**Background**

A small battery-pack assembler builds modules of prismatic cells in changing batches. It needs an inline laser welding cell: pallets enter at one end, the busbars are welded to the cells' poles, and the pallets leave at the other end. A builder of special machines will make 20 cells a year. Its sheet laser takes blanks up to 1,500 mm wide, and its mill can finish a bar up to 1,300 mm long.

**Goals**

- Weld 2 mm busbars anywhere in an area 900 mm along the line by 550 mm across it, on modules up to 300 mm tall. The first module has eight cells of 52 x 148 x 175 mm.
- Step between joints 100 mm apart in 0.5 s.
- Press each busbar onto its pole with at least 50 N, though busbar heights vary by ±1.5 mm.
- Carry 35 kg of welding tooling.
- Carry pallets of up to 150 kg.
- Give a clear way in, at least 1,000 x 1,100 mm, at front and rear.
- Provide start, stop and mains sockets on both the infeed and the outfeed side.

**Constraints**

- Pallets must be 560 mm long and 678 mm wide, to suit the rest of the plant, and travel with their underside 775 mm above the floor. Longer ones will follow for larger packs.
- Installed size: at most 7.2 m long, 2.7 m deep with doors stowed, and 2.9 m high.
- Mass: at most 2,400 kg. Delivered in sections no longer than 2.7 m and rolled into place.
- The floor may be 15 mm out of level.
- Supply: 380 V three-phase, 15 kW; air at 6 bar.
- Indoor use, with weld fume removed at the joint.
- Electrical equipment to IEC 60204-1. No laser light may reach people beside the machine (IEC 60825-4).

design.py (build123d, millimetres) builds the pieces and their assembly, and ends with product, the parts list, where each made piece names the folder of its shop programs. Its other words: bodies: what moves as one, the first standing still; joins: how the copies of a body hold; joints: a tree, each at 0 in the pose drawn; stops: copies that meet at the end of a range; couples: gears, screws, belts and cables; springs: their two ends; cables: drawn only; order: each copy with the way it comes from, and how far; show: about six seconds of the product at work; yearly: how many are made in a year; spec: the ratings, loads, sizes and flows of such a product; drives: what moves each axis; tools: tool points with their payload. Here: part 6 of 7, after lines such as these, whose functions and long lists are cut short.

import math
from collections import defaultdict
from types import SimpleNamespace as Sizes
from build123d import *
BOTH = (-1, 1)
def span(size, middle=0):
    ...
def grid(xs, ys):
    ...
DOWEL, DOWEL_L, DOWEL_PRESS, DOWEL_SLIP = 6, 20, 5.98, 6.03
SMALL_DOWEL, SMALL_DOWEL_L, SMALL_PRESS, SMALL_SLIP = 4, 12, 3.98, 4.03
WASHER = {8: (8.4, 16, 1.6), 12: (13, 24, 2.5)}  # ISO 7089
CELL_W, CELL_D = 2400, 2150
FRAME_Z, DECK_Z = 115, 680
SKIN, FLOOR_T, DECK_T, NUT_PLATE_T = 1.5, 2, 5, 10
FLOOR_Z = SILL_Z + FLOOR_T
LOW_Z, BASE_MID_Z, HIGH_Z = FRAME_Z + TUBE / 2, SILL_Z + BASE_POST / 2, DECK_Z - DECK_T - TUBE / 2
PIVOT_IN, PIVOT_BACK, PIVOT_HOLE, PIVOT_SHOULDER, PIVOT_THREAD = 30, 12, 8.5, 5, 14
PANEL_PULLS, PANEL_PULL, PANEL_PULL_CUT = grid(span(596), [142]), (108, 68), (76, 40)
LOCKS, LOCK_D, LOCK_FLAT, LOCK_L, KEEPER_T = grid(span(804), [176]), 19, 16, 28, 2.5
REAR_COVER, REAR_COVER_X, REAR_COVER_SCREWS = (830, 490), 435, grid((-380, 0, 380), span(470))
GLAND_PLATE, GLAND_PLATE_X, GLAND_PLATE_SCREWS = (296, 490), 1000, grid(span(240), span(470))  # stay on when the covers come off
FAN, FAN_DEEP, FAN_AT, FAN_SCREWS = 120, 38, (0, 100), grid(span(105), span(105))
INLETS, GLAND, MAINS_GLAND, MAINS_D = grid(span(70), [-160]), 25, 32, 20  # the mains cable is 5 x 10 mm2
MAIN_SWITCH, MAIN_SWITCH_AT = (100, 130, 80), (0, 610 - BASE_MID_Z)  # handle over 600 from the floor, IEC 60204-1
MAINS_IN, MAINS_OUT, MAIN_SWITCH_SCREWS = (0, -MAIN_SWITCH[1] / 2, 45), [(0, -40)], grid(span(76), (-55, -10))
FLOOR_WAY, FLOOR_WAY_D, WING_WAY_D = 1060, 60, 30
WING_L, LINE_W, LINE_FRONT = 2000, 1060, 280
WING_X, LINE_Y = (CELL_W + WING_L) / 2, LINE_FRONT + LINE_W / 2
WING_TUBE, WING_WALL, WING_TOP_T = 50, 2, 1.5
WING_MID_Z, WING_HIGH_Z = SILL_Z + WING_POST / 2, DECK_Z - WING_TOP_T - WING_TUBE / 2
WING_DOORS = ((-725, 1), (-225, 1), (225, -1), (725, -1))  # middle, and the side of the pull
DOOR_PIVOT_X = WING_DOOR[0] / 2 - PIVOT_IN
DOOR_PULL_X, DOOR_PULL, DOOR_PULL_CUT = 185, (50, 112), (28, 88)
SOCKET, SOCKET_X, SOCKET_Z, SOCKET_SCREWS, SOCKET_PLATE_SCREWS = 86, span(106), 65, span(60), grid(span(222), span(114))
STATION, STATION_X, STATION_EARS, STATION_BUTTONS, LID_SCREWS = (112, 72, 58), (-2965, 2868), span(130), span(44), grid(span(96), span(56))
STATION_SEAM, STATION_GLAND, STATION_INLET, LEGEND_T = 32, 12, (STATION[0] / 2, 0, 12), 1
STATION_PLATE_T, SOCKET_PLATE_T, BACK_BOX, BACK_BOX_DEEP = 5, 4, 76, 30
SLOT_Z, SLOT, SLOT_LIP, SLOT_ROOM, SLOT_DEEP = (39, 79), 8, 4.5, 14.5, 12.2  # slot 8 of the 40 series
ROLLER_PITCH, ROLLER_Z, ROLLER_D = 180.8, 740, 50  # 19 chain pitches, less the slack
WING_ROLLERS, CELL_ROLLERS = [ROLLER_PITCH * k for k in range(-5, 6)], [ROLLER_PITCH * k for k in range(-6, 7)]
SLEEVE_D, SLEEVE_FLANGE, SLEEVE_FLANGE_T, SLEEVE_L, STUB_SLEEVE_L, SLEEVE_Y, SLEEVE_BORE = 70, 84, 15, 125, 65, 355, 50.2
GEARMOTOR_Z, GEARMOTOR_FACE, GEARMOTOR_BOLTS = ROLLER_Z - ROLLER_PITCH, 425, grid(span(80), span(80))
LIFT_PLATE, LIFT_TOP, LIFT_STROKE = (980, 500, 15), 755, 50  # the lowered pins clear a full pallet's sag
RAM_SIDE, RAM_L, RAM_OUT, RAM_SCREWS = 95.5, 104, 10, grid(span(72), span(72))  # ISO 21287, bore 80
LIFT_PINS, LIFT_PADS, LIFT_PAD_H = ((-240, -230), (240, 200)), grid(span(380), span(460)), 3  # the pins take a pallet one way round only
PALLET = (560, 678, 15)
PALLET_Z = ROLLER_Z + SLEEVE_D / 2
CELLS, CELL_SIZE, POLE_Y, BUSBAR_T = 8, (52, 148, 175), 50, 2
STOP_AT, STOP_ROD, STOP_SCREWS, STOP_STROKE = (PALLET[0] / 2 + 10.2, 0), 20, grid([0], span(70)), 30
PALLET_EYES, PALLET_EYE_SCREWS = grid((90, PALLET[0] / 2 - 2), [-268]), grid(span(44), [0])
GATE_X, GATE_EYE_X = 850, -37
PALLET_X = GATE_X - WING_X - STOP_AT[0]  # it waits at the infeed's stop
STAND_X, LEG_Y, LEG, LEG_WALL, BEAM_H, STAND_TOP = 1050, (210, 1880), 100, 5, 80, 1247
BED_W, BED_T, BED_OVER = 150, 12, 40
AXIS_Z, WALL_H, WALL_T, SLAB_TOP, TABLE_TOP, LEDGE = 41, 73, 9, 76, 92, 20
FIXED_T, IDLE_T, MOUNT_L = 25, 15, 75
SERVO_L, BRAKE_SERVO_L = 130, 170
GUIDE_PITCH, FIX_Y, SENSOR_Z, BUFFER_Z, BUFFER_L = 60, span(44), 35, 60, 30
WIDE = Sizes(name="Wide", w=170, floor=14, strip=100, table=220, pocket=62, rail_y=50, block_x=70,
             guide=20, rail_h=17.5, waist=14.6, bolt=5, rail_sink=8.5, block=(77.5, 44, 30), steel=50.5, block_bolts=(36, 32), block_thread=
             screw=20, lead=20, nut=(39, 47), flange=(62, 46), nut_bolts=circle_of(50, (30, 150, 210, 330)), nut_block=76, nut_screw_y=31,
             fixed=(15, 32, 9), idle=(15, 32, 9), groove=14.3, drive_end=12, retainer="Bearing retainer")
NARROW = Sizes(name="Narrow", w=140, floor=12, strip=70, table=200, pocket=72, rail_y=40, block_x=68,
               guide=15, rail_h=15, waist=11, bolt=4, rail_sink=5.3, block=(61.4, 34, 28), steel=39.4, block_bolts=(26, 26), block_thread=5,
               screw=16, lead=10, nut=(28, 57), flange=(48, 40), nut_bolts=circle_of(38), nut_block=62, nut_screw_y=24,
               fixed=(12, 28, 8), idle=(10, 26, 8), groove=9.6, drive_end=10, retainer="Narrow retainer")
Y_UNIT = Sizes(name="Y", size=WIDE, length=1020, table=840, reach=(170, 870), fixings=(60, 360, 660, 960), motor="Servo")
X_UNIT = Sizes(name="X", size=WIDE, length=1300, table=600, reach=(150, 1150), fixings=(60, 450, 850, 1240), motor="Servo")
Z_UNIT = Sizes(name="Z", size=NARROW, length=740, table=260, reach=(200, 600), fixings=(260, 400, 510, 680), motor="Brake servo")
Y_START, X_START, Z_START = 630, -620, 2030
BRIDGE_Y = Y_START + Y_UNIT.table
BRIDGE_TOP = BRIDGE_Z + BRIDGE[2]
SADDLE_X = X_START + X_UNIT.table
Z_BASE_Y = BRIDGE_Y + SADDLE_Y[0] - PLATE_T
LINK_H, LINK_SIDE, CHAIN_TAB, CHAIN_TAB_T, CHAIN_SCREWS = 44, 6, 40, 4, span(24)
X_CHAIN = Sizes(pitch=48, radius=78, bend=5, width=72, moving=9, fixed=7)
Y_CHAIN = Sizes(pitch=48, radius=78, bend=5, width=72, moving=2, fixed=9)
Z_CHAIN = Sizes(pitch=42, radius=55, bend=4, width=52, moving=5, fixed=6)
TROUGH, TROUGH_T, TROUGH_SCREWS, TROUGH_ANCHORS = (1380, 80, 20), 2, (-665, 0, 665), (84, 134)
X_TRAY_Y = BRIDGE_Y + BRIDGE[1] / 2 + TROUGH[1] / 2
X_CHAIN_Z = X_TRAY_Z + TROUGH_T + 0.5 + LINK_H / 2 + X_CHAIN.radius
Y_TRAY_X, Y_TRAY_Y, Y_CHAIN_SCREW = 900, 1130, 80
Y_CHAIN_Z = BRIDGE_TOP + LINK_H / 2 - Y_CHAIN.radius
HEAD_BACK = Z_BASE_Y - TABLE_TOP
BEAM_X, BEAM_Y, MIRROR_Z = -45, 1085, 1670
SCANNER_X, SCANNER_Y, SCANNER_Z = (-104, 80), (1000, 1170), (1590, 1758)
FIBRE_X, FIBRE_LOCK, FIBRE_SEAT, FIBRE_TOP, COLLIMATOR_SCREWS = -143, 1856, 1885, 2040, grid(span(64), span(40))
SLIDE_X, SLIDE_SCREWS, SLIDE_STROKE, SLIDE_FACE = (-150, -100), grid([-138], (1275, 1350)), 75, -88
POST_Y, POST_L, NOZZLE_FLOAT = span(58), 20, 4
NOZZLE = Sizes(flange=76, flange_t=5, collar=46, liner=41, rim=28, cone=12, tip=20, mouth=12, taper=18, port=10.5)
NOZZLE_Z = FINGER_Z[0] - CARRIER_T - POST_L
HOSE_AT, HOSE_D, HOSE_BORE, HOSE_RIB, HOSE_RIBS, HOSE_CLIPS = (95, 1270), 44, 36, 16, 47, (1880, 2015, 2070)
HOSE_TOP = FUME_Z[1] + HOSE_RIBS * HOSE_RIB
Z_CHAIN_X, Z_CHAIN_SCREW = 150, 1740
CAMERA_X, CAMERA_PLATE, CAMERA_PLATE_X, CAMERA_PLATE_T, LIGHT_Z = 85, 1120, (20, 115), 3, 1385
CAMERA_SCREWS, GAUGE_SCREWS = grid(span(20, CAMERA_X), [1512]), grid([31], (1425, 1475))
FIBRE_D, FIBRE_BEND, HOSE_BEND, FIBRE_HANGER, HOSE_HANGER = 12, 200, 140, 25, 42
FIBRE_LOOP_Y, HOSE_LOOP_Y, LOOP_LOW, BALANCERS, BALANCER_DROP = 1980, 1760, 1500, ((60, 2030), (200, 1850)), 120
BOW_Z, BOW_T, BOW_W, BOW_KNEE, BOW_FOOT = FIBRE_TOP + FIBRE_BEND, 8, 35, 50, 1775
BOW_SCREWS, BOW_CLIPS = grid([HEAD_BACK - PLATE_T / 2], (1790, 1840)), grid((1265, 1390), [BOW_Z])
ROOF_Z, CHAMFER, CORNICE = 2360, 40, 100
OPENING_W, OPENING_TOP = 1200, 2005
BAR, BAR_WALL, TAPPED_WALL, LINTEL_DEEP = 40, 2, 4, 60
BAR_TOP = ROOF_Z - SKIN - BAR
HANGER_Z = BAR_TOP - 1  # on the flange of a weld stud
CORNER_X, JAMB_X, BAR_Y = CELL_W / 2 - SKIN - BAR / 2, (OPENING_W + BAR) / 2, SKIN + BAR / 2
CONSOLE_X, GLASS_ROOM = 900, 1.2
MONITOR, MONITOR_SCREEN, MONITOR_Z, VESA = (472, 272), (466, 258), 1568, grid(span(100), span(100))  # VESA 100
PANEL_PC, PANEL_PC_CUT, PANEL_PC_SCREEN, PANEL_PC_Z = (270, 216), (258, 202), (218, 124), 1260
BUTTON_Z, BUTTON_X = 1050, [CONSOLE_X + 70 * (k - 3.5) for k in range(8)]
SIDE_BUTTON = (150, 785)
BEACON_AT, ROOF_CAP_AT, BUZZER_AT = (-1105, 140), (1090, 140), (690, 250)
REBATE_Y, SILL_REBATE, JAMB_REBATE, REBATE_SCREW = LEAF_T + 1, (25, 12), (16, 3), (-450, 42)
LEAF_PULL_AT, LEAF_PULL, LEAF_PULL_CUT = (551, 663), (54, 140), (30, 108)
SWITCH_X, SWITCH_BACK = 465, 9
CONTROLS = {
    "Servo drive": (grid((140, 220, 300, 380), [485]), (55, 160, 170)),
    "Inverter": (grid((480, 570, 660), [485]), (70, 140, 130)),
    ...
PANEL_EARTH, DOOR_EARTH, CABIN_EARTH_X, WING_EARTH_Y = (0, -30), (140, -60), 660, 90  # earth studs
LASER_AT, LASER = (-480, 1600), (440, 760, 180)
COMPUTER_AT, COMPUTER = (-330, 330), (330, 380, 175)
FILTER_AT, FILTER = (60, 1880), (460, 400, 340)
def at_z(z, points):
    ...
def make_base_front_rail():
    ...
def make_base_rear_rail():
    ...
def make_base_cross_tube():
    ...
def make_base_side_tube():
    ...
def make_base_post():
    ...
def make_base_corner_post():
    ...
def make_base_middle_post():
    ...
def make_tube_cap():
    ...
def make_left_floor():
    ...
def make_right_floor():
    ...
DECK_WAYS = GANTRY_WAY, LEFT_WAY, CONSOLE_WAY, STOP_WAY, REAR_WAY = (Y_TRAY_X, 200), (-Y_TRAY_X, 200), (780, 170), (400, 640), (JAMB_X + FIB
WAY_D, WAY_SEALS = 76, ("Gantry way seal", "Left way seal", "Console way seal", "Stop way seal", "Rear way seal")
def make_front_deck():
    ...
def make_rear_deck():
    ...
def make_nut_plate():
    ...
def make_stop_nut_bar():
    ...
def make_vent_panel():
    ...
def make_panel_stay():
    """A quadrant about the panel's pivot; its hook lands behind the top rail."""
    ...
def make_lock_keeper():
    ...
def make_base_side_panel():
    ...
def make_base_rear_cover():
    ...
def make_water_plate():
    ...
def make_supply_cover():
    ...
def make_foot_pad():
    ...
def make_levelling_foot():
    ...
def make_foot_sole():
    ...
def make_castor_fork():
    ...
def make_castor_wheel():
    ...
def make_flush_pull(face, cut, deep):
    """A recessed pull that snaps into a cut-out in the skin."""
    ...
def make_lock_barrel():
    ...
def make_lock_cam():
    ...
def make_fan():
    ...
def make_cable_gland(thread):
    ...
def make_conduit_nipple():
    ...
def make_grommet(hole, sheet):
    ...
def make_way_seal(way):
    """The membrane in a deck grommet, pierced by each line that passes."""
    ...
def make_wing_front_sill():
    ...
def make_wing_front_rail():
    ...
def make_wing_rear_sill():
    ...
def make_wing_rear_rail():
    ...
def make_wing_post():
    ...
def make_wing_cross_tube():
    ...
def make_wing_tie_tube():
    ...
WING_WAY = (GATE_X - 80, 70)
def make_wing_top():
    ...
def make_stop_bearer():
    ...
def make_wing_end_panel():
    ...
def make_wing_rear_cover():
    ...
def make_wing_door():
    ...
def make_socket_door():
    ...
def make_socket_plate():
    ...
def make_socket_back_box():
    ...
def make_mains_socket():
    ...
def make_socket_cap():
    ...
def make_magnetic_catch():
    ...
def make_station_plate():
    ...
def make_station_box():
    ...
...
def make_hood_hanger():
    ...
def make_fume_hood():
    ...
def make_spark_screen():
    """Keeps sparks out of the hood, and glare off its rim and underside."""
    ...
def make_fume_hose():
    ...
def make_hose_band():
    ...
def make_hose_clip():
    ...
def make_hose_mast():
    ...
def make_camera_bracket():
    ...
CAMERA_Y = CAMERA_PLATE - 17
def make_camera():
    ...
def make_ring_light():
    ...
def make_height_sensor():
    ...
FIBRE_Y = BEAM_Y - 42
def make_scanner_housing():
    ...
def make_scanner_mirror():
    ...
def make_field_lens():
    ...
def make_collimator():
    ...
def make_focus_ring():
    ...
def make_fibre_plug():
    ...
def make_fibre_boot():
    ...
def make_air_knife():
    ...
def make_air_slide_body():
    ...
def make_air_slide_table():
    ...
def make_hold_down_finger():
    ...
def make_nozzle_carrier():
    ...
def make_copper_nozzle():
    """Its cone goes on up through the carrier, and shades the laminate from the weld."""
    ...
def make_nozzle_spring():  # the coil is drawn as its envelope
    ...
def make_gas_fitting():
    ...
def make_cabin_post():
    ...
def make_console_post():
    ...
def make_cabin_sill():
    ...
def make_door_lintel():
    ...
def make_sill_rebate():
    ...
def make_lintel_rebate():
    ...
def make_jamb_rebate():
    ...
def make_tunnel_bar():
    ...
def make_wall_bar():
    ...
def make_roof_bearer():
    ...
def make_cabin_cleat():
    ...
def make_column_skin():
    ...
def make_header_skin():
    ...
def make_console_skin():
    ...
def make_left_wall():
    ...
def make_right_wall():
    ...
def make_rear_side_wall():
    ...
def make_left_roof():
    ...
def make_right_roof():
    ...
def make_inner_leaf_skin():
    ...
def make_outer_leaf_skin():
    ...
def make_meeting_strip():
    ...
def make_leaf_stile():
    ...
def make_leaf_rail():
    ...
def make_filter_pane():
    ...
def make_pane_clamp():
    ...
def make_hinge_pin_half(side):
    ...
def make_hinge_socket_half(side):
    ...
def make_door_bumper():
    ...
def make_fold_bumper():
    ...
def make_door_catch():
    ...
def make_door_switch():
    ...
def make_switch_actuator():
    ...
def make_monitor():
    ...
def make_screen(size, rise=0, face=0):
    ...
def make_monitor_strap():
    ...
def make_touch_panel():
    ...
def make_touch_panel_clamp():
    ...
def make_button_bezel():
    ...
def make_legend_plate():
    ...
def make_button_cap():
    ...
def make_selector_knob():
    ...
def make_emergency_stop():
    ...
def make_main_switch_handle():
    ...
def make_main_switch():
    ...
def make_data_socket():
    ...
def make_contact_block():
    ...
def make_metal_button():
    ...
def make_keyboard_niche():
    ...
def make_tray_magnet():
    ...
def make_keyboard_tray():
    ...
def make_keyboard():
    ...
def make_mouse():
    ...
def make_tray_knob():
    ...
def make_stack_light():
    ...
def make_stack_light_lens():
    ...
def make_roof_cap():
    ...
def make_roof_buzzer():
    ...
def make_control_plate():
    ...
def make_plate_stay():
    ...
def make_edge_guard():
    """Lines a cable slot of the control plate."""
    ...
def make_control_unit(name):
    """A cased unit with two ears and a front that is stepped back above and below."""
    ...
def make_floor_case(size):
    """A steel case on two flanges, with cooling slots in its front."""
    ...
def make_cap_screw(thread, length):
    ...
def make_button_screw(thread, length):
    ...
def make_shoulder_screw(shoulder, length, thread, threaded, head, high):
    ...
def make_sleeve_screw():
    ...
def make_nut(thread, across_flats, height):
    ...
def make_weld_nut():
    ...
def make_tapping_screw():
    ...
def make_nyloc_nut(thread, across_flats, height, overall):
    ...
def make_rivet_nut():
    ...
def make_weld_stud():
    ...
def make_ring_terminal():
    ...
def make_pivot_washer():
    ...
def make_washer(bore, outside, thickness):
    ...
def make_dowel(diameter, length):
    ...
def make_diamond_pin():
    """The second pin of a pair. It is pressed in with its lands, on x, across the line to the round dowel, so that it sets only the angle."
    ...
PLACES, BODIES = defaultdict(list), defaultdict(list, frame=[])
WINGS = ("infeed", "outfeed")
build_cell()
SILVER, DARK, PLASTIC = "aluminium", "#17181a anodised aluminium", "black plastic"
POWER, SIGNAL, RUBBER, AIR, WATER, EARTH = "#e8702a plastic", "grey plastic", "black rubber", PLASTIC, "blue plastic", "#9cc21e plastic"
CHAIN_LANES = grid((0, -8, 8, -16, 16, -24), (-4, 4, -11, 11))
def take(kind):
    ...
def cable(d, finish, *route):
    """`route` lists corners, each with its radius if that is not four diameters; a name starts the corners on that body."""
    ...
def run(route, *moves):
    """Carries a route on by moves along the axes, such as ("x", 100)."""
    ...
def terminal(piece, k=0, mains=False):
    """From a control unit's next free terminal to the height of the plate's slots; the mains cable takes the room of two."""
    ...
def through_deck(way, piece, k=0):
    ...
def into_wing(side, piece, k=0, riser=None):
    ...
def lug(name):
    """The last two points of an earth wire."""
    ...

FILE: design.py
def to_bridge(piece, k=0):
    """Up through the deck and round the Y chain; gives the route and its lane in the chains."""
    u, v = CHAIN_LANES[take("chain")]
    radius, bend = Y_CHAIN.radius + v, BRIDGE_Y + Y_CHAIN_SCREW + chain_reach(Y_CHAIN)
    tray_start = Y_TRAY_Y - TROUGH[0] / 2
    if piece == "Fibre laser":  # water rises at the rear and runs forward beside the tray, so that it never passes over the controls
        route = run(through_deck(REAR_WAY, piece), ("z", Y_CHAIN_Z - radius), ("y", LEG_Y[1]), ("x", Y_TRAY_X - TROUGH[1] / 2 - 4), ("y", tray_start + 40), ("x", Y_TRAY_X + u))
    else:
        route = run(through_deck(GANTRY_WAY, piece, k), ("z", Y_CHAIN_Z - radius)) + [(Y_TRAY_X + u, tray_start, Y_CHAIN_Z - radius)]
    return run(route, "bridge", ("y", bend + radius, radius), ("z", Y_CHAIN_Z + radius, radius), ("y", BRIDGE_Y - u), ("x", 760 - u), ("y", X_TRAY_Y + u)), u, v


def to_saddle(piece, k=0):
    route, u, v = to_bridge(piece, k)
    radius, bend = X_CHAIN.radius + v, SADDLE_X - chain_reach(X_CHAIN)
    return run(route, ("x", 510 + v), ("z", X_CHAIN_Z - radius), "saddle", ("x", bend - radius, radius), ("z", X_CHAIN_Z + radius, radius), ("x", Z_CHAIN_X + u), ("z", 1840 + v)), u, v


def to_head(piece, k=0):
    route, _, v = to_saddle(piece, k)
    radius, y, bend = Z_CHAIN.radius + v, HEAD_BACK - LINK_H / 2 + Z_CHAIN.radius, Z_CHAIN_SCREW - chain_reach(Z_CHAIN)
    return run(route, ("y", y + radius), "head", ("z", bend - radius, radius), ("y", y - radius, radius), ("z", 1800 + v))


def motor_sockets(length):
    """The power, encoder and brake cables, and how far their sockets lie before the trough."""
    return [(d, finish, FIXED_T + MOUNT_L + z) for (d, finish), z in zip(((7, POWER), (5, RUBBER), (4, SIGNAL)), servo_sockets(length))]


def hanging_loop(y, top, bend, hanger):
    """Down from the balancer's clamp, and up again over the hanger: the slack for all three axes."""
    return run([(JAMB_X - 3 * bend, y, top, bend)], ("z", LOOP_LOW, bend), ("x", JAMB_X - bend, bend), ("z", HANGER_Z - hanger, bend), ("x", JAMB_X + bend, bend))


def wire_gantry():
    cable(7, RUBBER, *run(to_head("Scanner supply"), ("y", 1100), ("x", 50), ("z", SCANNER_Z[1])))
    coil = [(x, 1150 - 5 * turn - k, z, 36) for turn in range(3) for k, (x, z) in enumerate(((-48, 1800), (-48, 1880), (32, 1880), (32, 1800)))]
    cable(4, POWER, *run([*run(to_head("Computer"), ("y", 1155)), *coil], ("x", 125), ("y", CAMERA_Y), ("z", 1515), ("x", CAMERA_X + 17)))
    cable(3, RUBBER, *run(to_head("Control supply"), ("y", CAMERA_Y - 15), ("z", 1450)), (CAMERA_X + 38, CAMERA_Y - 15, 1415), (CAMERA_X + 38, CAMERA_Y - 15, LIGHT_Z))
    cable(4, RUBBER, *run(to_head("Motion controller"), ("y", 1075), ("z", 1520), ("x", GAUGE_SCREWS[0][0]), ("z", 1490)))
    for y in (1060, 1120):  # the scanner's cooling water, from the laser's optics circuit
        cable(6, AIR, *run(to_head("Fibre laser"), ("y", y), ("z", 1622), ("x", SCANNER_X[1] + 3)))
    for piece, y, ends in (("Valve bank", 1072, [(-205, 1072, 1365, 40), (SLIDE_X[0], 1072, 1365)]), ("Valve bank", 1077, [(-205, 1077, 1275, 40), (SLIDE_X[0], 1077, 1275)]),
                           ("Valve bank", 1067, [(-205, 1020, 1320, 40), "nozzle", *run([(-120, 1020, NOZZLE_Z + NOZZLE.port)], ("x", 20), ("y", BEAM_Y), ("x", BEAM_X + NOZZLE.collar / 2 + 16))]),
                           ("Motion controller", 1063, [(-205, 1063, 1320, 40), (SLIDE_X[0], 1063, 1320)])):
        route = run(to_head(piece), ("y", y + 105), ("x", -125), ("z", 1720))
        cable(4, AIR, *route, (-225, y, 1600, 150), (-300, y, 1420, 200), (-250, y, 1305, 50), *ends)
    cable(8, AIR, *run(to_head("Valve bank"), ("y", 1160), ("x", -125), ("z", 1720)), *run([(-220, 1058, 1600, 60)], ("z", 1498, 40), ("x", -135)))  # air knife
    for (d, finish, before), source in zip(motor_sockets(BRAKE_SERVO_L), (("Servo drive", 3), ("Servo drive", 3), ("Brake relay",))):
        cable(d, finish, *run(to_saddle(*source)[0], ("y", Z_BASE_Y + 10), ("x", 40 + 4 * d), ("z", Z_START + before), ("y", Z_BASE_Y - AXIS_Z), ("x", SADDLE_X + 54)))
    for k, along in enumerate(sensor_places(Z_UNIT)):
        cable(3, RUBBER, *run(to_saddle("Motion controller")[0], ("y", Z_BASE_Y - 4 * k), ("x", SADDLE_X + NARROW.w / 2 + 13), ("z", Z_START - along), ("y", Z_BASE_Y - SENSOR_Z + 4)))
    for k, along in enumerate(sensor_places(X_UNIT)):
        route = to_bridge("Motion controller")[0]
        cable(3, RUBBER, *run([*route, (X_START + along, route[-1][1], BRIDGE_TOP + SENSOR_Z)], ("y", BRIDGE_Y + WIDE.w / 2 + 18)))
    for d, finish, before in motor_sockets(SERVO_L):
        route = to_bridge("Servo drive", 2)[0]
        cable(d, finish, *run([*route, (X_START - before, route[-1][1], BRIDGE_TOP + AXIS_Z)], ("y", BRIDGE_Y + 54)))
    for k, (way, x) in enumerate(((LEFT_WAY, -STAND_X), (GANTRY_WAY, STAND_X))):
        base = STAND_TOP + BED_T
        for d, finish, before in motor_sockets(SERVO_L):
            cable(d, finish, *run(through_deck(way, "Servo drive", k), ("z", base + AXIS_Z)), *run([(x - 85, 320, base + AXIS_Z)], ("y", Y_START - before), ("x", x - 54)))
        for n, along in enumerate(sensor_places(Y_UNIT)):
            z = base + 12 - 4 * n
            cable(3, RUBBER, *run(through_deck(way, "Motion controller"), ("z", z)), *run([(x - WIDE.w / 2 - 13, 320, z)], ("y", Y_START + along), ("z", base + SENSOR_Z - 4)))
    fibre, hose = hanging_loop(FIBRE_LOOP_Y, BOW_Z, FIBRE_BEND, FIBRE_HANGER), hanging_loop(HOSE_LOOP_Y, HOSE_TOP + HOSE_BEND, HOSE_BEND, HOSE_HANGER)
    in_base = (("z", FLOOR_Z + 120), ("y", 1250), ("x", 300), ("y", 1900), ("x", LASER_AT[0] + LASER[0] / 2))  # the fibre's spare length
    cable(FIBRE_D, RUBBER, "head", *run([(FIBRE_X, FIBRE_Y, FIBRE_TOP - FIBRE_D)], ("z", BOW_Z, FIBRE_BEND), ("y", BOW_CLIPS[-1][0] + 70, FIBRE_BEND)), "frame",
          *run(fibre, *[(*move, FIBRE_BEND) for move in in_base]))
    for way, reach, low, high in ((-1, 52, 1930, 1975), (1, 78, 1895, 1958)):  # the plug's cooling water, whose tubes follow the fibre in its sheath
        cable(4, AIR, "head", *run([(FIBRE_X + 12 * way, FIBRE_Y, low)], ("x", FIBRE_X + reach * way, 30), ("z", high, 30), ("x", FIBRE_X + 14 * way)))
    filter_top = DECK_Z + FILTER[2]
    cable(HOSE_D, RUBBER, "head", *run([(*HOSE_AT, HOSE_TOP)], ("z", HOSE_TOP + HOSE_BEND, HOSE_BEND)), "frame",
          *run(hose, ("z", filter_top + 160, HOSE_BEND), ("x", 230, HOSE_BEND), ("z", filter_top)))
    for balancer, (x, y, z, bend) in zip(at_z(ROOF_Z - SKIN - BALANCER_DROP, BALANCERS), (fibre[0], hose[0])):  # the balancers' cords
        cable(2, "steel", balancer, (x, y, z - bend))


def wire_cabin():
    def to_console(piece, x, y, z, d=4):
        route = run(through_deck(CONSOLE_WAY, piece), ("z", z))
        cable(d, SIGNAL, *route, (x, 100, z), (x, y, z))

    to_console("Control supply", 720, SKIN + 20, 1460, 5)
    to_console("Computer", 700, SKIN + 20, 1450, 6)
    to_console("Motion controller", CONSOLE_X, 32, PANEL_PC_Z, 6)
    sources = ("Computer", *["Motion controller"] * 3, "Safety relay", "Safety relay", "Computer", "Computer")  # power; mode, start, stop; emergency stop, reset; USB
    for piece, x, back in zip(sources, BUTTON_X, (26, *[SKIN + 45] * 5, 16, 16)):
        to_console(piece, x, back, BUTTON_Z)
    cable(4, EARTH, *run(through_deck(CONSOLE_WAY, "Terminal strip"), ("z", DECK_Z + BAR / 2)), *lug("cabin"))
    cable(4, SIGNAL, *run(through_deck(CONSOLE_WAY, "Motion controller"), ("z", SIDE_BUTTON[1]), ("y", 100), ("x", 1135), ("y", SIDE_BUTTON[0]), ("x", CELL_W / 2 - 26)))
    for k, (x, y) in enumerate((BEACON_AT, ROOF_CAP_AT, BUZZER_AT)):
        cable(4, SIGNAL, *run(through_deck(CONSOLE_WAY, "Motion controller"), ("z", BAR_TOP - 5 - 5 * k), ("y", 90), ("x", x), ("y", y), ("z", ROOF_Z - 16)))
    cable(4, SIGNAL, *run(through_deck(CONSOLE_WAY, "Safety relay"), ("z", OPENING_TOP + 30), ("y", 85), ("x", SWITCH_X), ("z", OPENING_TOP - SILL_REBATE[1] - 10), ("y", 52 + SWITCH_BACK)))
    cable(4, SIGNAL, *run(through_deck(REAR_WAY, "Safety relay"), ("z", DECK_Z + 30), ("x", JAMB_X), ("y", CELL_D - 85), ("z", OPENING_TOP + 30), ("x", -SWITCH_X), ("z", OPENING_TOP - SILL_REBATE[1] - 10), ("y", CELL_D - 52 - SWITCH_BACK)))
    cable(8, RUBBER, *run(through_deck(REAR_WAY, "Terminal strip"), ("z", DECK_Z + 60), ("x", FILTER_AT[0] + FILTER[0] / 2)))

def wire_line():
    box_y, box_z = LINE_Y + GEARMOTOR_FACE - 135, GEARMOTOR_Z - 80
    cable(8, POWER, *run(terminal("Inverter", 1), ("y", box_y), ("x", CELL_ROLLERS[0]), ("z", box_z)))
    for side, way, wing, x in zip(BOTH, (LEFT_WAY, GANTRY_WAY), WINGS, STATION_X):
        cable(8, POWER, *run(into_wing(side, "Inverter", side + 1), ("y", box_y), ("x", side * WING_X + WING_ROLLERS[0]), ("z", box_z)))
        floor = LINE_FRONT - STATION_PLATE_T
        for piece, button, dz in zip(("Motion controller", "Safety relay"), STATION_BUTTONS, span(4)):  # along the rail's slot, and through the gland to the contact blocks
            route = run(through_deck(way, piece), ("z", DECK_Z + SLOT_Z[0] + dz), ("y", LINE_FRONT + 8), ("x", x + 105), ("y", floor - STATION_INLET[2]), ("z", ROLLER_Z + dz), ("x", x + 45))
            cable(4, RUBBER, *route, (x + 38, floor - 6, ROLLER_Z + dz), (x + button + 8, floor - 6, ROLLER_Z + dz), (x + button, floor - 10, ROLLER_Z + dz))
        door, back, z = side * WING_X + WING_DOORS[-1][0], LINE_FRONT + SKIN + 20, WING_MID_Z + SOCKET_Z
        cable(8, RUBBER, *run(into_wing(side, "Socket breaker"), ("y", back + 160), ("x", door + DOOR_PIVOT_X - 20), f"{wing} door 4", ("z", z), ("y", back + 60), ("x", door + SOCKET_X[1]), ("y", back)))
        cable(6, RUBBER, f"{wing} door 4", *run([(door + SOCKET_X[1], back, z - 12)], ("y", back + 45), ("x", door + SOCKET_X[0]), ("y", back)))
        cable(4, EARTH, *run(into_wing(side, "Terminal strip"), ("y", LINE_Y + WING_EARTH_Y)), *lug(f"{wing} wing"))
        cable(3, EARTH, f"{wing} door 4", *run([(door + SOCKET_X[0], back, z)], ("y", back + 30), ("z", z + 25), ("x", door + DOOR_EARTH[0] + 66), ("z", WING_MID_Z + DOOR_EARTH[1])), *lug(f"{wing} door 4"))
    stop_lines = ((6, AIR, "Valve bank", 25), (3, SIGNAL, "Motion controller", 42))  # air and reed switch
    for side in BOTH:
        gate_x, way_x, way_y = side * WING_X + GATE_X, side * WING_X + WING_WAY[0], LINE_Y + WING_WAY[1]
        for (d, finish, piece, z), dx in zip(stop_lines, span(-12)):
            cable(d, finish, *run(into_wing(side, piece, riser=way_x + dx), ("y", way_y), ("z", DECK_Z + z), ("x", gate_x), ("y", LINE_Y + 23)))
        cable(4, SIGNAL, *run(into_wing(side, "Motion controller", riser=way_x), ("y", way_y), ("z", DECK_Z + 18), ("x", gate_x + GATE_EYE_X), ("y", LINE_Y + 15)))
    for d, finish, piece, z in stop_lines:
        cable(d, finish, *run(through_deck(STOP_WAY, piece), ("z", DECK_Z + z), ("y", LINE_Y + STOP_AT[1]), ("x", STOP_AT[0] + 23)))
    for x, y in PALLET_EYES:
        cable(4, SIGNAL, *run(through_deck(STOP_WAY, "Motion controller"), ("z", DECK_Z + 18), ("x", x), ("y", LINE_Y + y + 9)))
    for d, finish, piece, x, z in ((8, AIR, "Valve bank", 115, 20), (4, SIGNAL, "Motion controller", 100, RAM_L / 2), (8, AIR, "Valve bank", 85, RAM_L - 12)):
        cable(d, finish, *run(terminal(piece), ("y", LINE_Y), ("x", x), ("z", DECK_Z - z), ("x", RAM_SIDE / 2)))


def wire_base():
    strip = ("Terminal strip",)
    z, switch_z = BASE_MID_Z + INLETS[0][1], BASE_MID_Z + MAIN_SWITCH_AT[1]
    cable(MAINS_D, RUBBER, *run([(GLAND_PLATE_X, CELL_D + SKIN + MAINS_IN[2], BASE_MID_Z)], ("z", switch_z + MAINS_IN[1] + 12)))
    cable(MAINS_D, RUBBER, *run(terminal("Main breaker", mains=True), ("y", 1660)), *run([(GLAND_PLATE_X, 1860, switch_z + MAINS_OUT[0][1])], ("y", CELL_D + SKIN + 12)))
    cable(MAINS_D, RUBBER, *terminal("Main breaker", mains=True), *terminal(*strip, mains=True)[::-1])
    for d, source, load in ((14, strip, ("Contactor", 1)), (14, ("Contactor", 1), ("Contactor", 0)), (14, ("Contactor", 0), ("Drive strip",)),
                            *[(4, source, ("Brake relay",)) for source in (("Control supply",), ("Safety relay",), ("Servo drive", 3))],
                            *[(4, ("Safety relay",), ("Servo drive", k)) for k in range(4)],
                            *[(6, ("Drive strip",), (piece, k)) for piece in ("Servo drive", "Inverter") for k in range(len(CONTROLS[piece][0]))],
                            *[(6, strip, (piece,)) for piece in ("Control supply", "Scanner supply", "Socket breaker")],
                            *[(4, ("Control supply",), (piece,)) for piece in ("Motion controller", "Safety relay")],
                            *[(4, ("Safety relay",), load) for load in (("Contactor", 0), ("Contactor", 1), ("Valve bank",), ("Motion controller",))],
                            *[(4, ("Motion controller",), (piece, k)) for piece in ("Servo drive", "Inverter", "Valve bank") for k in range(len(CONTROLS[piece][0]))]):
        cable(d, SIGNAL if d < 6 else RUBBER, *terminal(*source), *terminal(*load)[::-1])
    for piece, (x, _), y in zip(("Air regulator", "Valve bank"), INLETS, (1560, 1600)):  # air and nitrogen
        cable(10, AIR, *run(terminal(piece), ("y", y), ("z", z), ("x", GLAND_PLATE_X - x), ("y", CELL_D + 35)))
    cable(8, AIR, *terminal("Air regulator"), *terminal("Valve bank")[::-1])
    for k, (x, _) in enumerate(INLETS):  # from and to the chiller, which stands apart
        cable(16, WATER, *run([(LASER_AT[0] - LASER[0] / 2, 1900 - 80 * k, z)], ("x", -GLAND_PLATE_X - x), ("y", CELL_D + 35)))
    for d, piece, y in ((14, "Terminal strip", 1300), (5, "Safety relay", 1340), (5, "Motion controller", 1370)):
        cable(d, RUBBER, *run(terminal(piece), ("y", y), ("z", z), ("x", LASER_AT[0] + LASER[0] / 2)))
    for d, piece, x in ((7, "Terminal strip", -220), (5, "Motion controller", -250), (6, "Scanner supply", -280)):
        cable(d, RUBBER, *run(terminal(piece), ("y", 780), ("z", z), ("x", x), ("y", COMPUTER_AT[1] + COMPUTER[1] / 2)))
    cable(5, SIGNAL, *terminal("Computer"), *terminal("Fibre laser")[::-1])
    for side, (pole, finish) in grid(BOTH, ((-2, "red plastic"), (2, PLASTIC))):
        cable(2, finish, *run(terminal("Control supply"), ("y", CELL_D - 80 + pole), ("x", side * REAR_COVER_X - FAN_AT[0] + pole), ("y", CELL_D - 25), ("z", BASE_MID_Z + FAN_AT[1] - FAN / 2)))
    cable(6, EARTH, *run(terminal(*strip), ("y", 80), ("x", 140)), *lug("base"))
    for name in ("left rear cover", "right rear cover", "supply cover"):
        cable(4, EARTH, *run(terminal(*strip), ("y", CELL_D - 100), ("x", lug(name)[0][0])), *lug(name))
    for name, y in (("left vent panel", 100), ("right vent panel", 120)):  # slack, by way of the hinge
        cable(4, EARTH, *run(terminal(*strip), ("y", y), ("z", FLOOR_Z + 40), ("x", lug(name)[0][0]), name, ("y", 50), ("z", lug(name)[0][2])), *lug(name))


for wire in (wire_gantry, wire_cabin, wire_line, wire_base):
    wire()


def seam(cell, side):
    """The head steps to one pole, presses the busbar down with the sprung nozzle, and the mirrors draw the seam."""
    return [{"move": {"X": CELL_X[cell] - BEAM_X, "Y": LINE_Y + side * POLE_Y - BEAM_Y, "Z": WELD_Z - PALLET_RISE}, "seconds": 0.5},
            {"move": {"hold-down": SLIDE_STROKE, "nozzle": NOZZLE_FLOAT / 2}, "seconds": 0.25},
            {"move": {"mirror X": 0.2, "mirror Y": -0.2}, "seconds": 0.1},
            {"move": {"hold-down": 0, "nozzle": 0, "mirror X": 0, "mirror Y": 0}, "seconds": 0.25}]


PALLET_RISE = LIFT_TOP + LIFT_PAD_H + LIFT_STROKE - PALLET_Z
WELD_Z = PALLET_Z + PALLET_RISE + PALLET[2] + CELL_SIZE[2] + BUSBAR_T - (NOZZLE_Z - NOZZLE.cone - SLIDE_STROKE + NOZZLE_FLOAT / 2)
FEED_TURN = -math.degrees(2 * PALLET_X / SLEEVE_D)  # degrees of the gearmotors that bring the pallet over the lift


def copies(piece, shape):
    return [place * shape for place in PLACES[piece]]


if __name__ == "__main__":
    assembly = Compound(children=[
        *copies("Base front rail", make_base_front_rail()),  # Base front rail
        *copies("Base side tube", make_base_side_tube()),  # Base side tube
        *copies("Base cross tube", make_base_cross_tube()),  # Base cross tube
        *copies("Base rear rail", make_base_rear_rail()),  # Base rear rail
        *copies("Left floor", make_left_floor()),  # Left floor
        *copies("Weld nut", make_weld_nut()),  # Weld nut
        *copies("Right floor", make_right_floor()),  # Right floor
        *copies("Base corner post", make_base_corner_post()),  # Base corner post
        *copies("Base middle post", make_base_middle_post()),  # Base middle post
        *copies("Base post", make_base_post()),  # Base post
        *copies("Tube cap", make_tube_cap()),  # Tube cap
        *copies("Base side panel", make_base_side_panel()),  # Base side panel
        *copies("Lock keeper", make_lock_keeper()),  # Lock keeper
        *copies("Cell motor plate", make_cell_motor_plate()),  # Cell motor plate
        *copies("Plate stay", make_plate_stay()),  # Plate stay
        *copies("Front deck", make_front_deck()),  # Front deck
        *copies("Nut plate", make_nut_plate()),  # Nut plate
        *copies("Stop nut bar", make_stop_nut_bar()),  # Stop nut bar
        *copies("Deck pad", make_deck_pad()),  # Deck pad
        *copies("Rear deck", make_rear_deck()),  # Rear deck
        *copies("Foot pad", make_foot_pad()),  # Foot pad
        *copies("Weld stud", make_weld_stud()),  # Weld stud
        *copies("Ring terminal", make_ring_terminal()),  # Ring terminal
        *copies("Nut M6", make_nut(6, 10, 5.2)),  # Nut M6
        *copies("Deck grommet", make_grommet(WAY_D, DECK_T)),  # Deck grommet
        *copies("Gantry way seal", make_way_seal(GANTRY_WAY)),  # Gantry way seal
        *copies("Left way seal", make_way_seal(LEFT_WAY)),  # Left way seal
        *copies("Console way seal", make_way_seal(CONSOLE_WAY)),  # Console way seal
        *copies("Stop way seal", make_way_seal(STOP_WAY)),  # Stop way seal
        *copies("Rear way seal", make_way_seal(REAR_WAY)),  # Rear way seal
        *copies("Floor grommet", make_grommet(FLOOR_WAY_D, FLOOR_T)),  # Floor grommet
        *copies("Rivet nut", make_rivet_nut()),  # Rivet nut
        *copies("Castor fork", make_castor_fork()),  # Castor fork
        *copies("Castor wheel", make_castor_wheel()),  # Castor wheel
        *copies("Nut M16", make_nut(16, 24, 14.8)),  # Nut M16
        *copies("Levelling foot", make_levelling_foot()),  # Levelling foot
        *copies("Foot sole", make_foot_sole()),  # Foot sole
        *copies("Gearmotor", make_gearmotor()),  # Gearmotor
        *copies("Gearmotor shaft", make_gearmotor_shaft()),  # Gearmotor shaft
        *copies("Cell side rail", make_cell_side_rail()),  # Cell side rail
        *copies("Stub spindle", make_stub_spindle()),  # Stub spindle
        *copies("Idle stub", make_idle_stub()),  # Idle stub
        *copies("Stub sleeve", make_stub_sleeve()),  # Stub sleeve
        *copies("Sleeve screw", make_sleeve_screw()),  # Sleeve screw
        *copies("Cell rail liner", make_cell_rail_liner()),  # Cell rail liner
        *copies("Roller spindle", make_roller_spindle()),  # Roller spindle
        *copies("Roller", make_roller()),  # Roller
        *copies("Roller sleeve", make_roller_sleeve()),  # Roller sleeve
        *copies("Driven stub", make_driven_stub()),  # Driven stub
        *copies("Chain loop", make_chain_loop()),  # Chain loop
        *copies("Cell rail cover", make_cell_rail_cover()),  # Cell rail cover
        *copies("Cell chain guard", make_cell_chain_guard()),  # Cell chain guard
        *copies("Cell chain skirt", make_cell_chain_skirt()),  # Cell chain skirt
        *copies("Vent panel", make_vent_panel()),  # Vent panel
        *copies("Panel stay", make_panel_stay()),  # Panel stay
        *copies("Panel pull", make_flush_pull(PANEL_PULL, PANEL_PULL_CUT, 14)),  # Panel pull
        *copies("Lock barrel", make_lock_barrel()),  # Lock barrel
        *copies("Lock barrel nut", make_nut(LOCK_D, 22, 3)),  # Lock barrel nut
        *copies("Lock cam", make_lock_cam()),  # Lock cam
        *copies("Pivot screw", make_shoulder_screw(8, PIVOT_SHOULDER, 6, PIVOT_THREAD, 13, 5.5)),  # Pivot screw
        *copies("Computer", make_floor_case(COMPUTER)),  # Computer
        *copies("Fibre laser", make_floor_case(LASER)),  # Fibre laser
        *copies("Control plate", make_control_plate()),  # Control plate
        *copies("Edge guard", make_edge_guard()),  # Edge guard
        *copies("Servo drive", make_control_unit("Servo drive")),  # Servo drive
        *copies("Brake relay", make_control_unit("Brake relay")),  # Brake relay
        *copies("Inverter", make_control_unit("Inverter")),  # Inverter
        *copies("Control supply", make_control_unit("Control supply")),  # Control supply
        *copies("Scanner supply", make_control_unit("Scanner supply")),  # Scanner supply
        *copies("Contactor", make_control_unit("Contactor")),  # Contactor
        *copies("Main breaker", make_control_unit("Main breaker")),  # Main breaker
        *copies("Motion controller", make_control_unit("Motion controller")),  # Motion controller
        *copies("Safety relay", make_control_unit("Safety relay")),  # Safety relay
        *copies("Socket breaker", make_control_unit("Socket breaker")),  # Socket breaker
        *copies("Terminal strip", make_control_unit("Terminal strip")),  # Terminal strip
        *copies("Drive strip", make_control_unit("Drive strip")),  # Drive strip
        *copies("Valve bank", make_control_unit("Valve bank")),  # Valve bank
        *copies("Air regulator", make_control_unit("Air regulator")),  # Air regulator
        *copies("Lift base", make_lift_base()),  # Lift base
        *copies("Lift cylinder", make_lift_cylinder()),  # Lift cylinder
        *copies("Lift piston rod", make_lift_piston_rod()),  # Lift piston rod
        *copies("Ball bush", make_ball_bush()),  # Ball bush
        *copies("Stop cylinder", make_stop_cylinder()),  # Stop cylinder
        *copies("Stop plunger", make_stop_plunger()),  # Stop plunger
        *copies("Pallet sensor", make_pallet_sensor()),  # Pallet sensor
        *copies("Lift spacer", make_lift_spacer()),  # Lift spacer
        *copies("Lift plate", make_lift_plate()),  # Lift plate
        *copies("Locating pin", make_locating_pin()),  # Locating pin
        *copies("Blade pin", make_blade_pin()),  # Blade pin
        *copies("Lift pad", make_buffer(LIFT_PAD_H)),  # Lift pad
        *copies("Lift rod", make_lift_rod()),  # Lift rod
        *copies("Infill plate", make_infill_plate()),  # Infill plate
        *copies("Pallet plate", make_pallet_plate()),  # Pallet plate
        *copies("Pallet bush", make_pallet_bush()),  # Pallet bush
        *copies("Nest block", make_nest_block()),  # Nest block
        *copies("Battery module", make_battery_module()),  # Battery module
        *copies("Fume filter", make_floor_case(FILTER)),  # Fume filter
        *copies("Stand beam", make_stand_beam()),  # Stand beam
        *copies("Stand leg", make_stand_leg()),  # Stand leg
        *copies("Stand foot", make_stand_foot()),  # Stand foot
        *copies("Stand cap", make_stand_cap()),  # Stand cap
        *copies("Stand gusset", make_stand_gusset()),  # Stand gusset
        *copies("Stand bed", make_stand_bed()),  # Stand bed
        *copies("Bed shim", make_bed_shim()),  # Bed shim
        *copies("Washer M12", make_washer(*WASHER[12])),  # Washer M12
        *copies("Washer M8", make_washer(*WASHER[8])),  # Washer M8
        *copies("Y trough", make_y_trough()),  # Y trough
        *copies("Y guide rail", make_guide_rail(Y_UNIT)),  # Y guide rail
        *copies("Wide guide block", make_guide_block(WIDE)),  # Wide guide block
        *copies("Wide nut block", make_wide_nut_block()),  # Wide nut block
        *copies("Y ball screw", make_ball_screw(Y_UNIT)),  # Y ball screw
        *copies("Wide ball nut", make_ball_nut(WIDE)),  # Wide ball nut
        *copies("Wide table", make_wide_table()),  # Wide table
        *copies("Dowel", make_dowel(DOWEL, DOWEL_L)),  # Dowel
        *copies("Small dowel", make_dowel(SMALL_DOWEL, SMALL_DOWEL_L)),  # Small dowel
        *copies("Diamond pin", make_diamond_pin()),  # Diamond pin
        *copies("Wide bearing block", make_wide_bearing_block()),  # Wide bearing block
        *copies("End buffer", make_buffer(BUFFER_L)),  # End buffer
        *copies("Wide end plate", make_wide_end_plate()),  # Wide end plate
        *copies("Wide thrust outer ring", make_outer_ring(*WIDE.fixed)),  # Wide thrust outer ring
        *copies("Wide thrust inner ring", make_inner_ring(*WIDE.fixed)),  # Wide thrust inner ring
        *copies("Bearing retainer", make_bearing_retainer()),  # Bearing retainer
        *copies("Wide lock nut", make_lock_nut(WIDE)),  # Wide lock nut
        *copies("Wide idle outer ring", make_outer_ring(*WIDE.idle)),  # Wide idle outer ring
        *copies("Wide idle inner ring", make_inner_ring(*WIDE.idle)),  # Wide idle inner ring
        *copies("Wide circlip", make_circlip(WIDE)),  # Wide circlip
        *copies("Wide coupling", make_coupling(WIDE)),  # Wide coupling
        *copies("Motor mount", make_motor_mount()),  # Motor mount
        *copies("Servo", make_servo(SERVO_L)),  # Servo
        *copies("Servo rotor", make_servo_rotor()),  # Servo rotor
        *copies("Proximity sensor", make_proximity_sensor()),  # Proximity sensor
        *copies("Y cover strip", make_y_cover_strip()),  # Y cover strip
        *copies("Tray arm", make_tray_arm()),  # Tray arm
        *copies("Chain tray", make_chain_tray()),  # Chain tray
        *copies("Bridge plate", make_bridge_plate()),  # Bridge plate
        *copies("Bridge rib", make_bridge_rib()),  # Bridge rib
        *copies("X trough", make_x_trough()),  # X trough
        *copies("X guide rail", make_guide_rail(X_UNIT)),  # X guide rail
        *copies("X ball screw", make_ball_screw(X_UNIT)),  # X ball screw
        *copies("X cover strip", make_x_cover_strip()),  # X cover strip
        *copies("Motor hood", make_motor_hood()),  # Motor hood
        *copies("Tray post", make_tray_post()),  # Tray post
        *copies("Y energy chain", make_energy_chain(Y_CHAIN)),  # Y energy chain
        *copies("Saddle plate", make_saddle_plate()),  # Saddle plate
        *copies("Saddle brace", make_saddle_brace()),  # Saddle brace
        *copies("Saddle upright", make_saddle_upright()),  # Saddle upright
        *copies("Chain arm", make_chain_arm()),  # Chain arm
        *copies("X energy chain", make_energy_chain(X_CHAIN)),  # X energy chain
        *copies("Anchor arm", make_anchor_arm()),  # Anchor arm
        *copies("Wide chain anchor", make_chain_anchor(X_CHAIN)),  # Wide chain anchor
        *copies("Narrow chain anchor", make_chain_anchor(Z_CHAIN)),  # Narrow chain anchor
        *copies("Z trough", make_z_trough()),  # Z trough
        *copies("Z guide rail", make_guide_rail(Z_UNIT)),  # Z guide rail
        *copies("Narrow guide block", make_guide_block(NARROW)),  # Narrow guide block
        *copies("Narrow nut block", make_narrow_nut_block()),  # Narrow nut block
        *copies("Z ball screw", make_ball_screw(Z_UNIT)),  # Z ball screw
        *copies("Narrow ball nut", make_ball_nut(NARROW)),  # Narrow ball nut
        *copies("Narrow table", make_narrow_table()),  # Narrow table
        *copies("Narrow bearing block", make_narrow_bearing_block()),  # Narrow bearing block
        *copies("Narrow end plate", make_narrow_end_plate()),  # Narrow end plate
        *copies("Narrow retainer", make_narrow_retainer()),  # Narrow retainer
        *copies("Narrow thrust outer ring", make_outer_ring(*NARROW.fixed)),  # Narrow thrust outer ring
        *copies("Narrow thrust inner ring", make_inner_ring(*NARROW.fixed)),  # Narrow thrust inner ring
        *copies("Narrow lock nut", make_lock_nut(NARROW)),  # Narrow lock nut
        *copies("Narrow idle outer ring", make_outer_ring(*NARROW.idle)),  # Narrow idle outer ring
        *copies("Narrow idle inner ring", make_inner_ring(*NARROW.idle)),  # Narrow idle inner ring
        *copies("Narrow circlip", make_circlip(NARROW)),  # Narrow circlip
        *copies("Narrow coupling", make_coupling(NARROW)),  # Narrow coupling
        *copies("Brake servo", make_servo(BRAKE_SERVO_L)),  # Brake servo
        *copies("Brake servo rotor", make_servo_rotor()),  # Brake servo rotor
        *copies("Z cover strip", make_z_cover_strip()),  # Z cover strip
        *copies("Scanner shelf", make_scanner_shelf()),  # Scanner shelf
        *copies("Hold-down arm", make_hold_down_arm()),  # Hold-down arm
        *copies("Hood hanger", make_hood_hanger()),  # Hood hanger
        *copies("Shelf brace", make_shelf_brace()),  # Shelf brace
        *copies("Head plate", make_head_plate()),  # Head plate
        *copies("Hose mast", make_hose_mast()),  # Hose mast
        *copies("Fibre bow", make_fibre_bow()),  # Fibre bow
        *copies("Fibre hanger", make_line_hanger(FIBRE_D, FIBRE_HANGER)),  # Fibre hanger
        *copies("Hose hanger", make_line_hanger(HOSE_D, HOSE_HANGER)),  # Hose hanger
        *copies("Fume hood", make_fume_hood()),  # Fume hood
        *copies("Spark screen", make_spark_screen()),  # Spark screen
        *copies("Fume hose", make_fume_hose()),  # Fume hose
        *copies("Hose band", make_hose_band()),  # Hose band
        *copies("Hose clip", make_hose_clip()),  # Hose clip
        *copies("Camera bracket", make_camera_bracket()),  # Camera bracket
        *copies("Ring light", make_ring_light()),  # Ring light
        *copies("Camera", make_camera()),  # Camera
        *copies("Height sensor", make_height_sensor()),  # Height sensor
        *copies("Scanner housing", make_scanner_housing()),  # Scanner housing
        *copies("Scanner mirror", make_scanner_mirror()),  # Scanner mirror
        *copies("Field lens", make_field_lens()),  # Field lens
        *copies("Collimator", make_collimator()),  # Collimator
        *copies("Focus ring", make_focus_ring()),  # Focus ring
        *copies("Fibre plug", make_fibre_plug()),  # Fibre plug
        *copies("Fibre boot", make_fibre_boot()),  # Fibre boot
        *copies("Air knife", make_air_knife()),  # Air knife
        *copies("Air slide body", make_air_slide_body()),  # Air slide body
        *copies("Air slide table", make_air_slide_table()),  # Air slide table
        *copies("Nozzle carrier", make_nozzle_carrier()),  # Nozzle carrier
        *copies("Hold-down finger", make_hold_down_finger()),  # Hold-down finger
        *copies("Nozzle spring", make_nozzle_spring()),  # Nozzle spring
        *copies("Copper nozzle", make_copper_nozzle()),  # Copper nozzle
        *copies("Gas fitting", make_gas_fitting()),  # Gas fitting
        *copies("Nozzle post", make_shoulder_screw(6, POST_L, 5, 9.5, 10, 4.5)),  # Nozzle post
        *copies("Z energy chain", make_energy_chain(Z_CHAIN)),  # Z energy chain
        *copies("Roof bearer", make_roof_bearer()),  # Roof bearer
        *copies("Left roof", make_left_roof()),  # Left roof
        *copies("Right roof", make_right_roof()),  # Right roof
        *copies("Cabin post", make_cabin_post()),  # Cabin post
        *copies("Cabin sill", make_cabin_sill()),  # Cabin sill
        *copies("Cabin cleat", make_cabin_cleat()),  # Cabin cleat
        *copies("Column skin", make_column_skin()),  # Column skin
        *copies("Jamb hinge pin", make_hinge_pin_half(-1)),  # Jamb hinge pin
        *copies("Console post", make_console_post()),  # Console post
        *copies("Console skin", make_console_skin()),  # Console skin
        *copies("Door lintel", make_door_lintel()),  # Door lintel
        *copies("Jamb rebate", make_jamb_rebate()),  # Jamb rebate
        *copies("Lintel rebate", make_lintel_rebate()),  # Lintel rebate
        *copies("Sill rebate", make_sill_rebate()),  # Sill rebate
        *copies("Meeting strip", make_meeting_strip()),  # Meeting strip
        *copies("Header skin", make_header_skin()),  # Header skin
        *copies("Keyboard niche", make_keyboard_niche()),  # Keyboard niche
        *copies("Tunnel bar", make_tunnel_bar()),  # Tunnel bar
        *copies("Wall bar", make_wall_bar()),  # Wall bar
        *copies("Left wall", make_left_wall()),  # Left wall
        *copies("Rear side wall", make_rear_side_wall()),  # Rear side wall
        *copies("Right wall", make_right_wall()),  # Right wall
        *copies("Spring balancer", make_spring_balancer()),  # Spring balancer
        *copies("Door catch", make_door_catch()),  # Door catch
        *copies("Door switch", make_door_switch()),  # Door switch
        *copies("Door bumper", make_door_bumper()),  # Door bumper
        *copies("Fold bumper", make_fold_bumper()),  # Fold bumper
        *copies("Tray magnet", make_tray_magnet()),  # Tray magnet
        *copies("Monitor", make_monitor()),  # Monitor
        *copies("Monitor screen", make_screen(MONITOR_SCREEN)),  # Monitor screen
        *copies("Monitor strap", make_monitor_strap()),  # Monitor strap
        *copies("Touch panel", make_touch_panel()),  # Touch panel
        *copies("Touch screen", make_screen(PANEL_PC_SCREEN, 6, 6)),  # Touch screen
        *copies("Touch panel clamp", make_touch_panel_clamp()),  # Touch panel clamp
        *copies("Metal button", make_metal_button()),  # Metal button
        *copies("Panel nut M16", make_nut(16, 19, 3)),  # Panel nut M16
        *copies("Button bezel", make_button_bezel()),  # Button bezel
        *copies("Selector knob", make_selector_knob()),  # Selector knob
        *copies("Green button", make_button_cap()),  # Green button
        *copies("Red button", make_button_cap()),  # Red button
        *copies("Emergency stop", make_emergency_stop()),  # Emergency stop
        *copies("Data socket", make_data_socket()),  # Data socket
        *copies("Contact block", make_contact_block()),  # Contact block
        *copies("Stop contact block", make_contact_block()),  # Stop contact block
        *copies("Legend plate", make_legend_plate()),  # Legend plate
        *copies("Panel nut M22", make_nut(22, 26, 4)),  # Panel nut M22
        *copies("Keyboard tray", make_keyboard_tray()),  # Keyboard tray
        *copies("Tray knob", make_tray_knob()),  # Tray knob
        *copies("Lock nut M6", make_nyloc_nut(6, 10, 5.2, 7)),  # Lock nut M6
        *copies("Keyboard", make_keyboard()),  # Keyboard
        *copies("Mouse", make_mouse()),  # Mouse
        *copies("Stack light", make_stack_light()),  # Stack light
        *copies("Stack light lens", make_stack_light_lens()),  # Stack light lens
        *copies("Roof cap", make_roof_cap()),  # Roof cap
        *copies("Roof buzzer", make_roof_buzzer()),  # Roof buzzer
        *copies("Inner leaf skin", make_inner_leaf_skin()),  # Inner leaf skin
        *copies("Leaf stile", make_leaf_stile()),  # Leaf stile
        *copies("Leaf rail", make_leaf_rail()),  # Leaf rail
        *copies("Jamb hinge socket", make_hinge_socket_half(1)),  # Jamb hinge socket
        *copies("Fold hinge pin", make_hinge_pin_half(1)),  # Fold hinge pin
        *copies("Filter pane", make_filter_pane()),  # Filter pane
        *copies("Pane clamp", make_pane_clamp()),  # Pane clamp

        *copies("Tapping screw", make_tapping_screw()),  # Tapping screw
        *copies("Outer leaf skin", make_outer_leaf_skin()),  # Outer leaf skin
        *copies("Fold hinge socket", make_hinge_socket_half(-1)),  # Fold hinge socket
        *copies("Switch actuator", make_switch_actuator()),  # Switch actuator
        *copies("Leaf pull", make_flush_pull(LEAF_PULL, LEAF_PULL_CUT, 14)),  # Leaf pull
        *copies("Base rear cover", make_base_rear_cover()),  # Base rear cover
        *copies("Fan", make_fan()),  # Fan
        *copies("Lock nut M4", make_nyloc_nut(4, 7, 3.2, 5)),  # Lock nut M4
        *copies("Cable gland", make_cable_gland(GLAND)),  # Cable gland
        *copies("Gland nut", make_nut(25, 32, 6)),  # Gland nut
        *copies("Supply cover", make_supply_cover()),  # Supply cover
        *copies("Water plate", make_water_plate()),  # Water plate
        *copies("Mains gland", make_cable_gland(MAINS_GLAND)),  # Mains gland
        *copies("Main switch handle", make_main_switch_handle()),  # Main switch handle
        *copies("Main switch", make_main_switch()),  # Main switch
        *copies("Wing front sill", make_wing_front_sill()),  # Wing front sill
        *copies("Wing tie tube", make_wing_tie_tube()),  # Wing tie tube
        *copies("Wing cross tube", make_wing_cross_tube()),  # Wing cross tube
        *copies("Wing rear sill", make_wing_rear_sill()),  # Wing rear sill
        *copies("Wing post", make_wing_post()),  # Wing post
        *copies("Wing front rail", make_wing_front_rail()),  # Wing front rail
        *copies("Wing rear rail", make_wing_rear_rail()),  # Wing rear rail
        *copies("Wing end panel", make_wing_end_panel()),  # Wing end panel
        *copies("Wing motor plate", make_wing_motor_plate()),  # Wing motor plate
        *copies("Wing top", make_wing_top()),  # Wing top
        *copies("Wing side rail", make_wing_side_rail()),  # Wing side rail
        *copies("Wing chain rail", make_wing_chain_rail()),  # Wing chain rail
        *copies("Wing rail liner", make_wing_rail_liner()),  # Wing rail liner
        *copies("Wing rail cover", make_wing_rail_cover()),  # Wing rail cover
        *copies("Wing chain guard", make_wing_chain_guard()),  # Wing chain guard
        *copies("Wing chain skirt", make_wing_chain_skirt()),  # Wing chain skirt
        *copies("Slot nut", make_slot_nut()),  # Slot nut
        *copies("Station plate", make_station_plate()),  # Station plate
        *copies("Station box", make_station_box()),  # Station box
        *copies("Station lid", make_station_lid()),  # Station lid
        *copies("Station gland", make_cable_gland(STATION_GLAND)),  # Station gland
        *copies("Rail end guard", make_rail_end_guard()),  # Rail end guard
        *copies("Magnetic catch", make_magnetic_catch()),  # Magnetic catch
        *copies("Wing door", make_wing_door()),  # Wing door
        *copies("Door pull", make_flush_pull(DOOR_PULL, DOOR_PULL_CUT, 14)),  # Door pull
        *copies("Pivot washer", make_pivot_washer()),  # Pivot washer
        *copies("Socket door", make_socket_door()),  # Socket door
        *copies("Socket plate", make_socket_plate()),  # Socket plate
        *copies("Mains socket", make_mains_socket()),  # Mains socket
        *copies("Socket cap", make_socket_cap()),  # Socket cap
        *copies("Socket back box", make_socket_back_box()),  # Socket back box
        *copies("Nut M8", make_nut(8, 13, 6.8)),  # Nut M8
        *copies("Conduit nipple", make_conduit_nipple()),  # Conduit nipple
        *copies("Wing rear cover", make_wing_rear_cover()),  # Wing rear cover
        *copies("Stop bearer", make_stop_bearer()),  # Stop bearer
        *copies("Wing grommet", make_grommet(WING_WAY_D, WING_TOP_T)),  # Wing grommet
        *copies("Button screw M4x8", make_button_screw(4, 8)),  # Button screw M4x8
        *copies("Button screw M4x10", make_button_screw(4, 10)),  # Button screw M4x10
        *copies("Button screw M4x12", make_button_screw(4, 12)),  # Button screw M4x12
        *copies("Button screw M4x16", make_button_screw(4, 16)),  # Button screw M4x16
        *copies("Button screw M4x20", make_button_screw(4, 20)),  # Button screw M4x20
        *copies("Button screw M4x35", make_button_screw(4, 35)),  # Button screw M4x35
        *copies("Button screw M4x45", make_button_screw(4, 45)),  # Button screw M4x45
        *copies("Button screw M5x6", make_button_screw(5, 6)),  # Button screw M5x6
        *copies("Button screw M5x8", make_button_screw(5, 8)),  # Button screw M5x8
        *copies("Button screw M5x10", make_button_screw(5, 10)),  # Button screw M5x10
        *copies("Button screw M6x16", make_button_screw(6, 16)),  # Button screw M6x16
        *copies("Cap screw M4x12", make_cap_screw(4, 12)),  # Cap screw M4x12
        *copies("Cap screw M4x16", make_cap_screw(4, 16)),  # Cap screw M4x16
        *copies("Cap screw M4x20", make_cap_screw(4, 20)),  # Cap screw M4x20
        *copies("Cap screw M4x25", make_cap_screw(4, 25)),  # Cap screw M4x25
        *copies("Cap screw M5x12", make_cap_screw(5, 12)),  # Cap screw M5x12
        *copies("Cap screw M5x16", make_cap_screw(5, 16)),  # Cap screw M5x16
        *copies("Cap screw M5x20", make_cap_screw(5, 20)),  # Cap screw M5x20
        *copies("Cap screw M5x25", make_cap_screw(5, 25)),  # Cap screw M5x25
        *copies("Cap screw M5x35", make_cap_screw(5, 35)),  # Cap screw M5x35
        *copies("Cap screw M5x50", make_cap_screw(5, 50)),  # Cap screw M5x50
        *copies("Cap screw M6x16", make_cap_screw(6, 16)),  # Cap screw M6x16
        *copies("Cap screw M6x20", make_cap_screw(6, 20)),  # Cap screw M6x20
        *copies("Cap screw M6x25", make_cap_screw(6, 25)),  # Cap screw M6x25
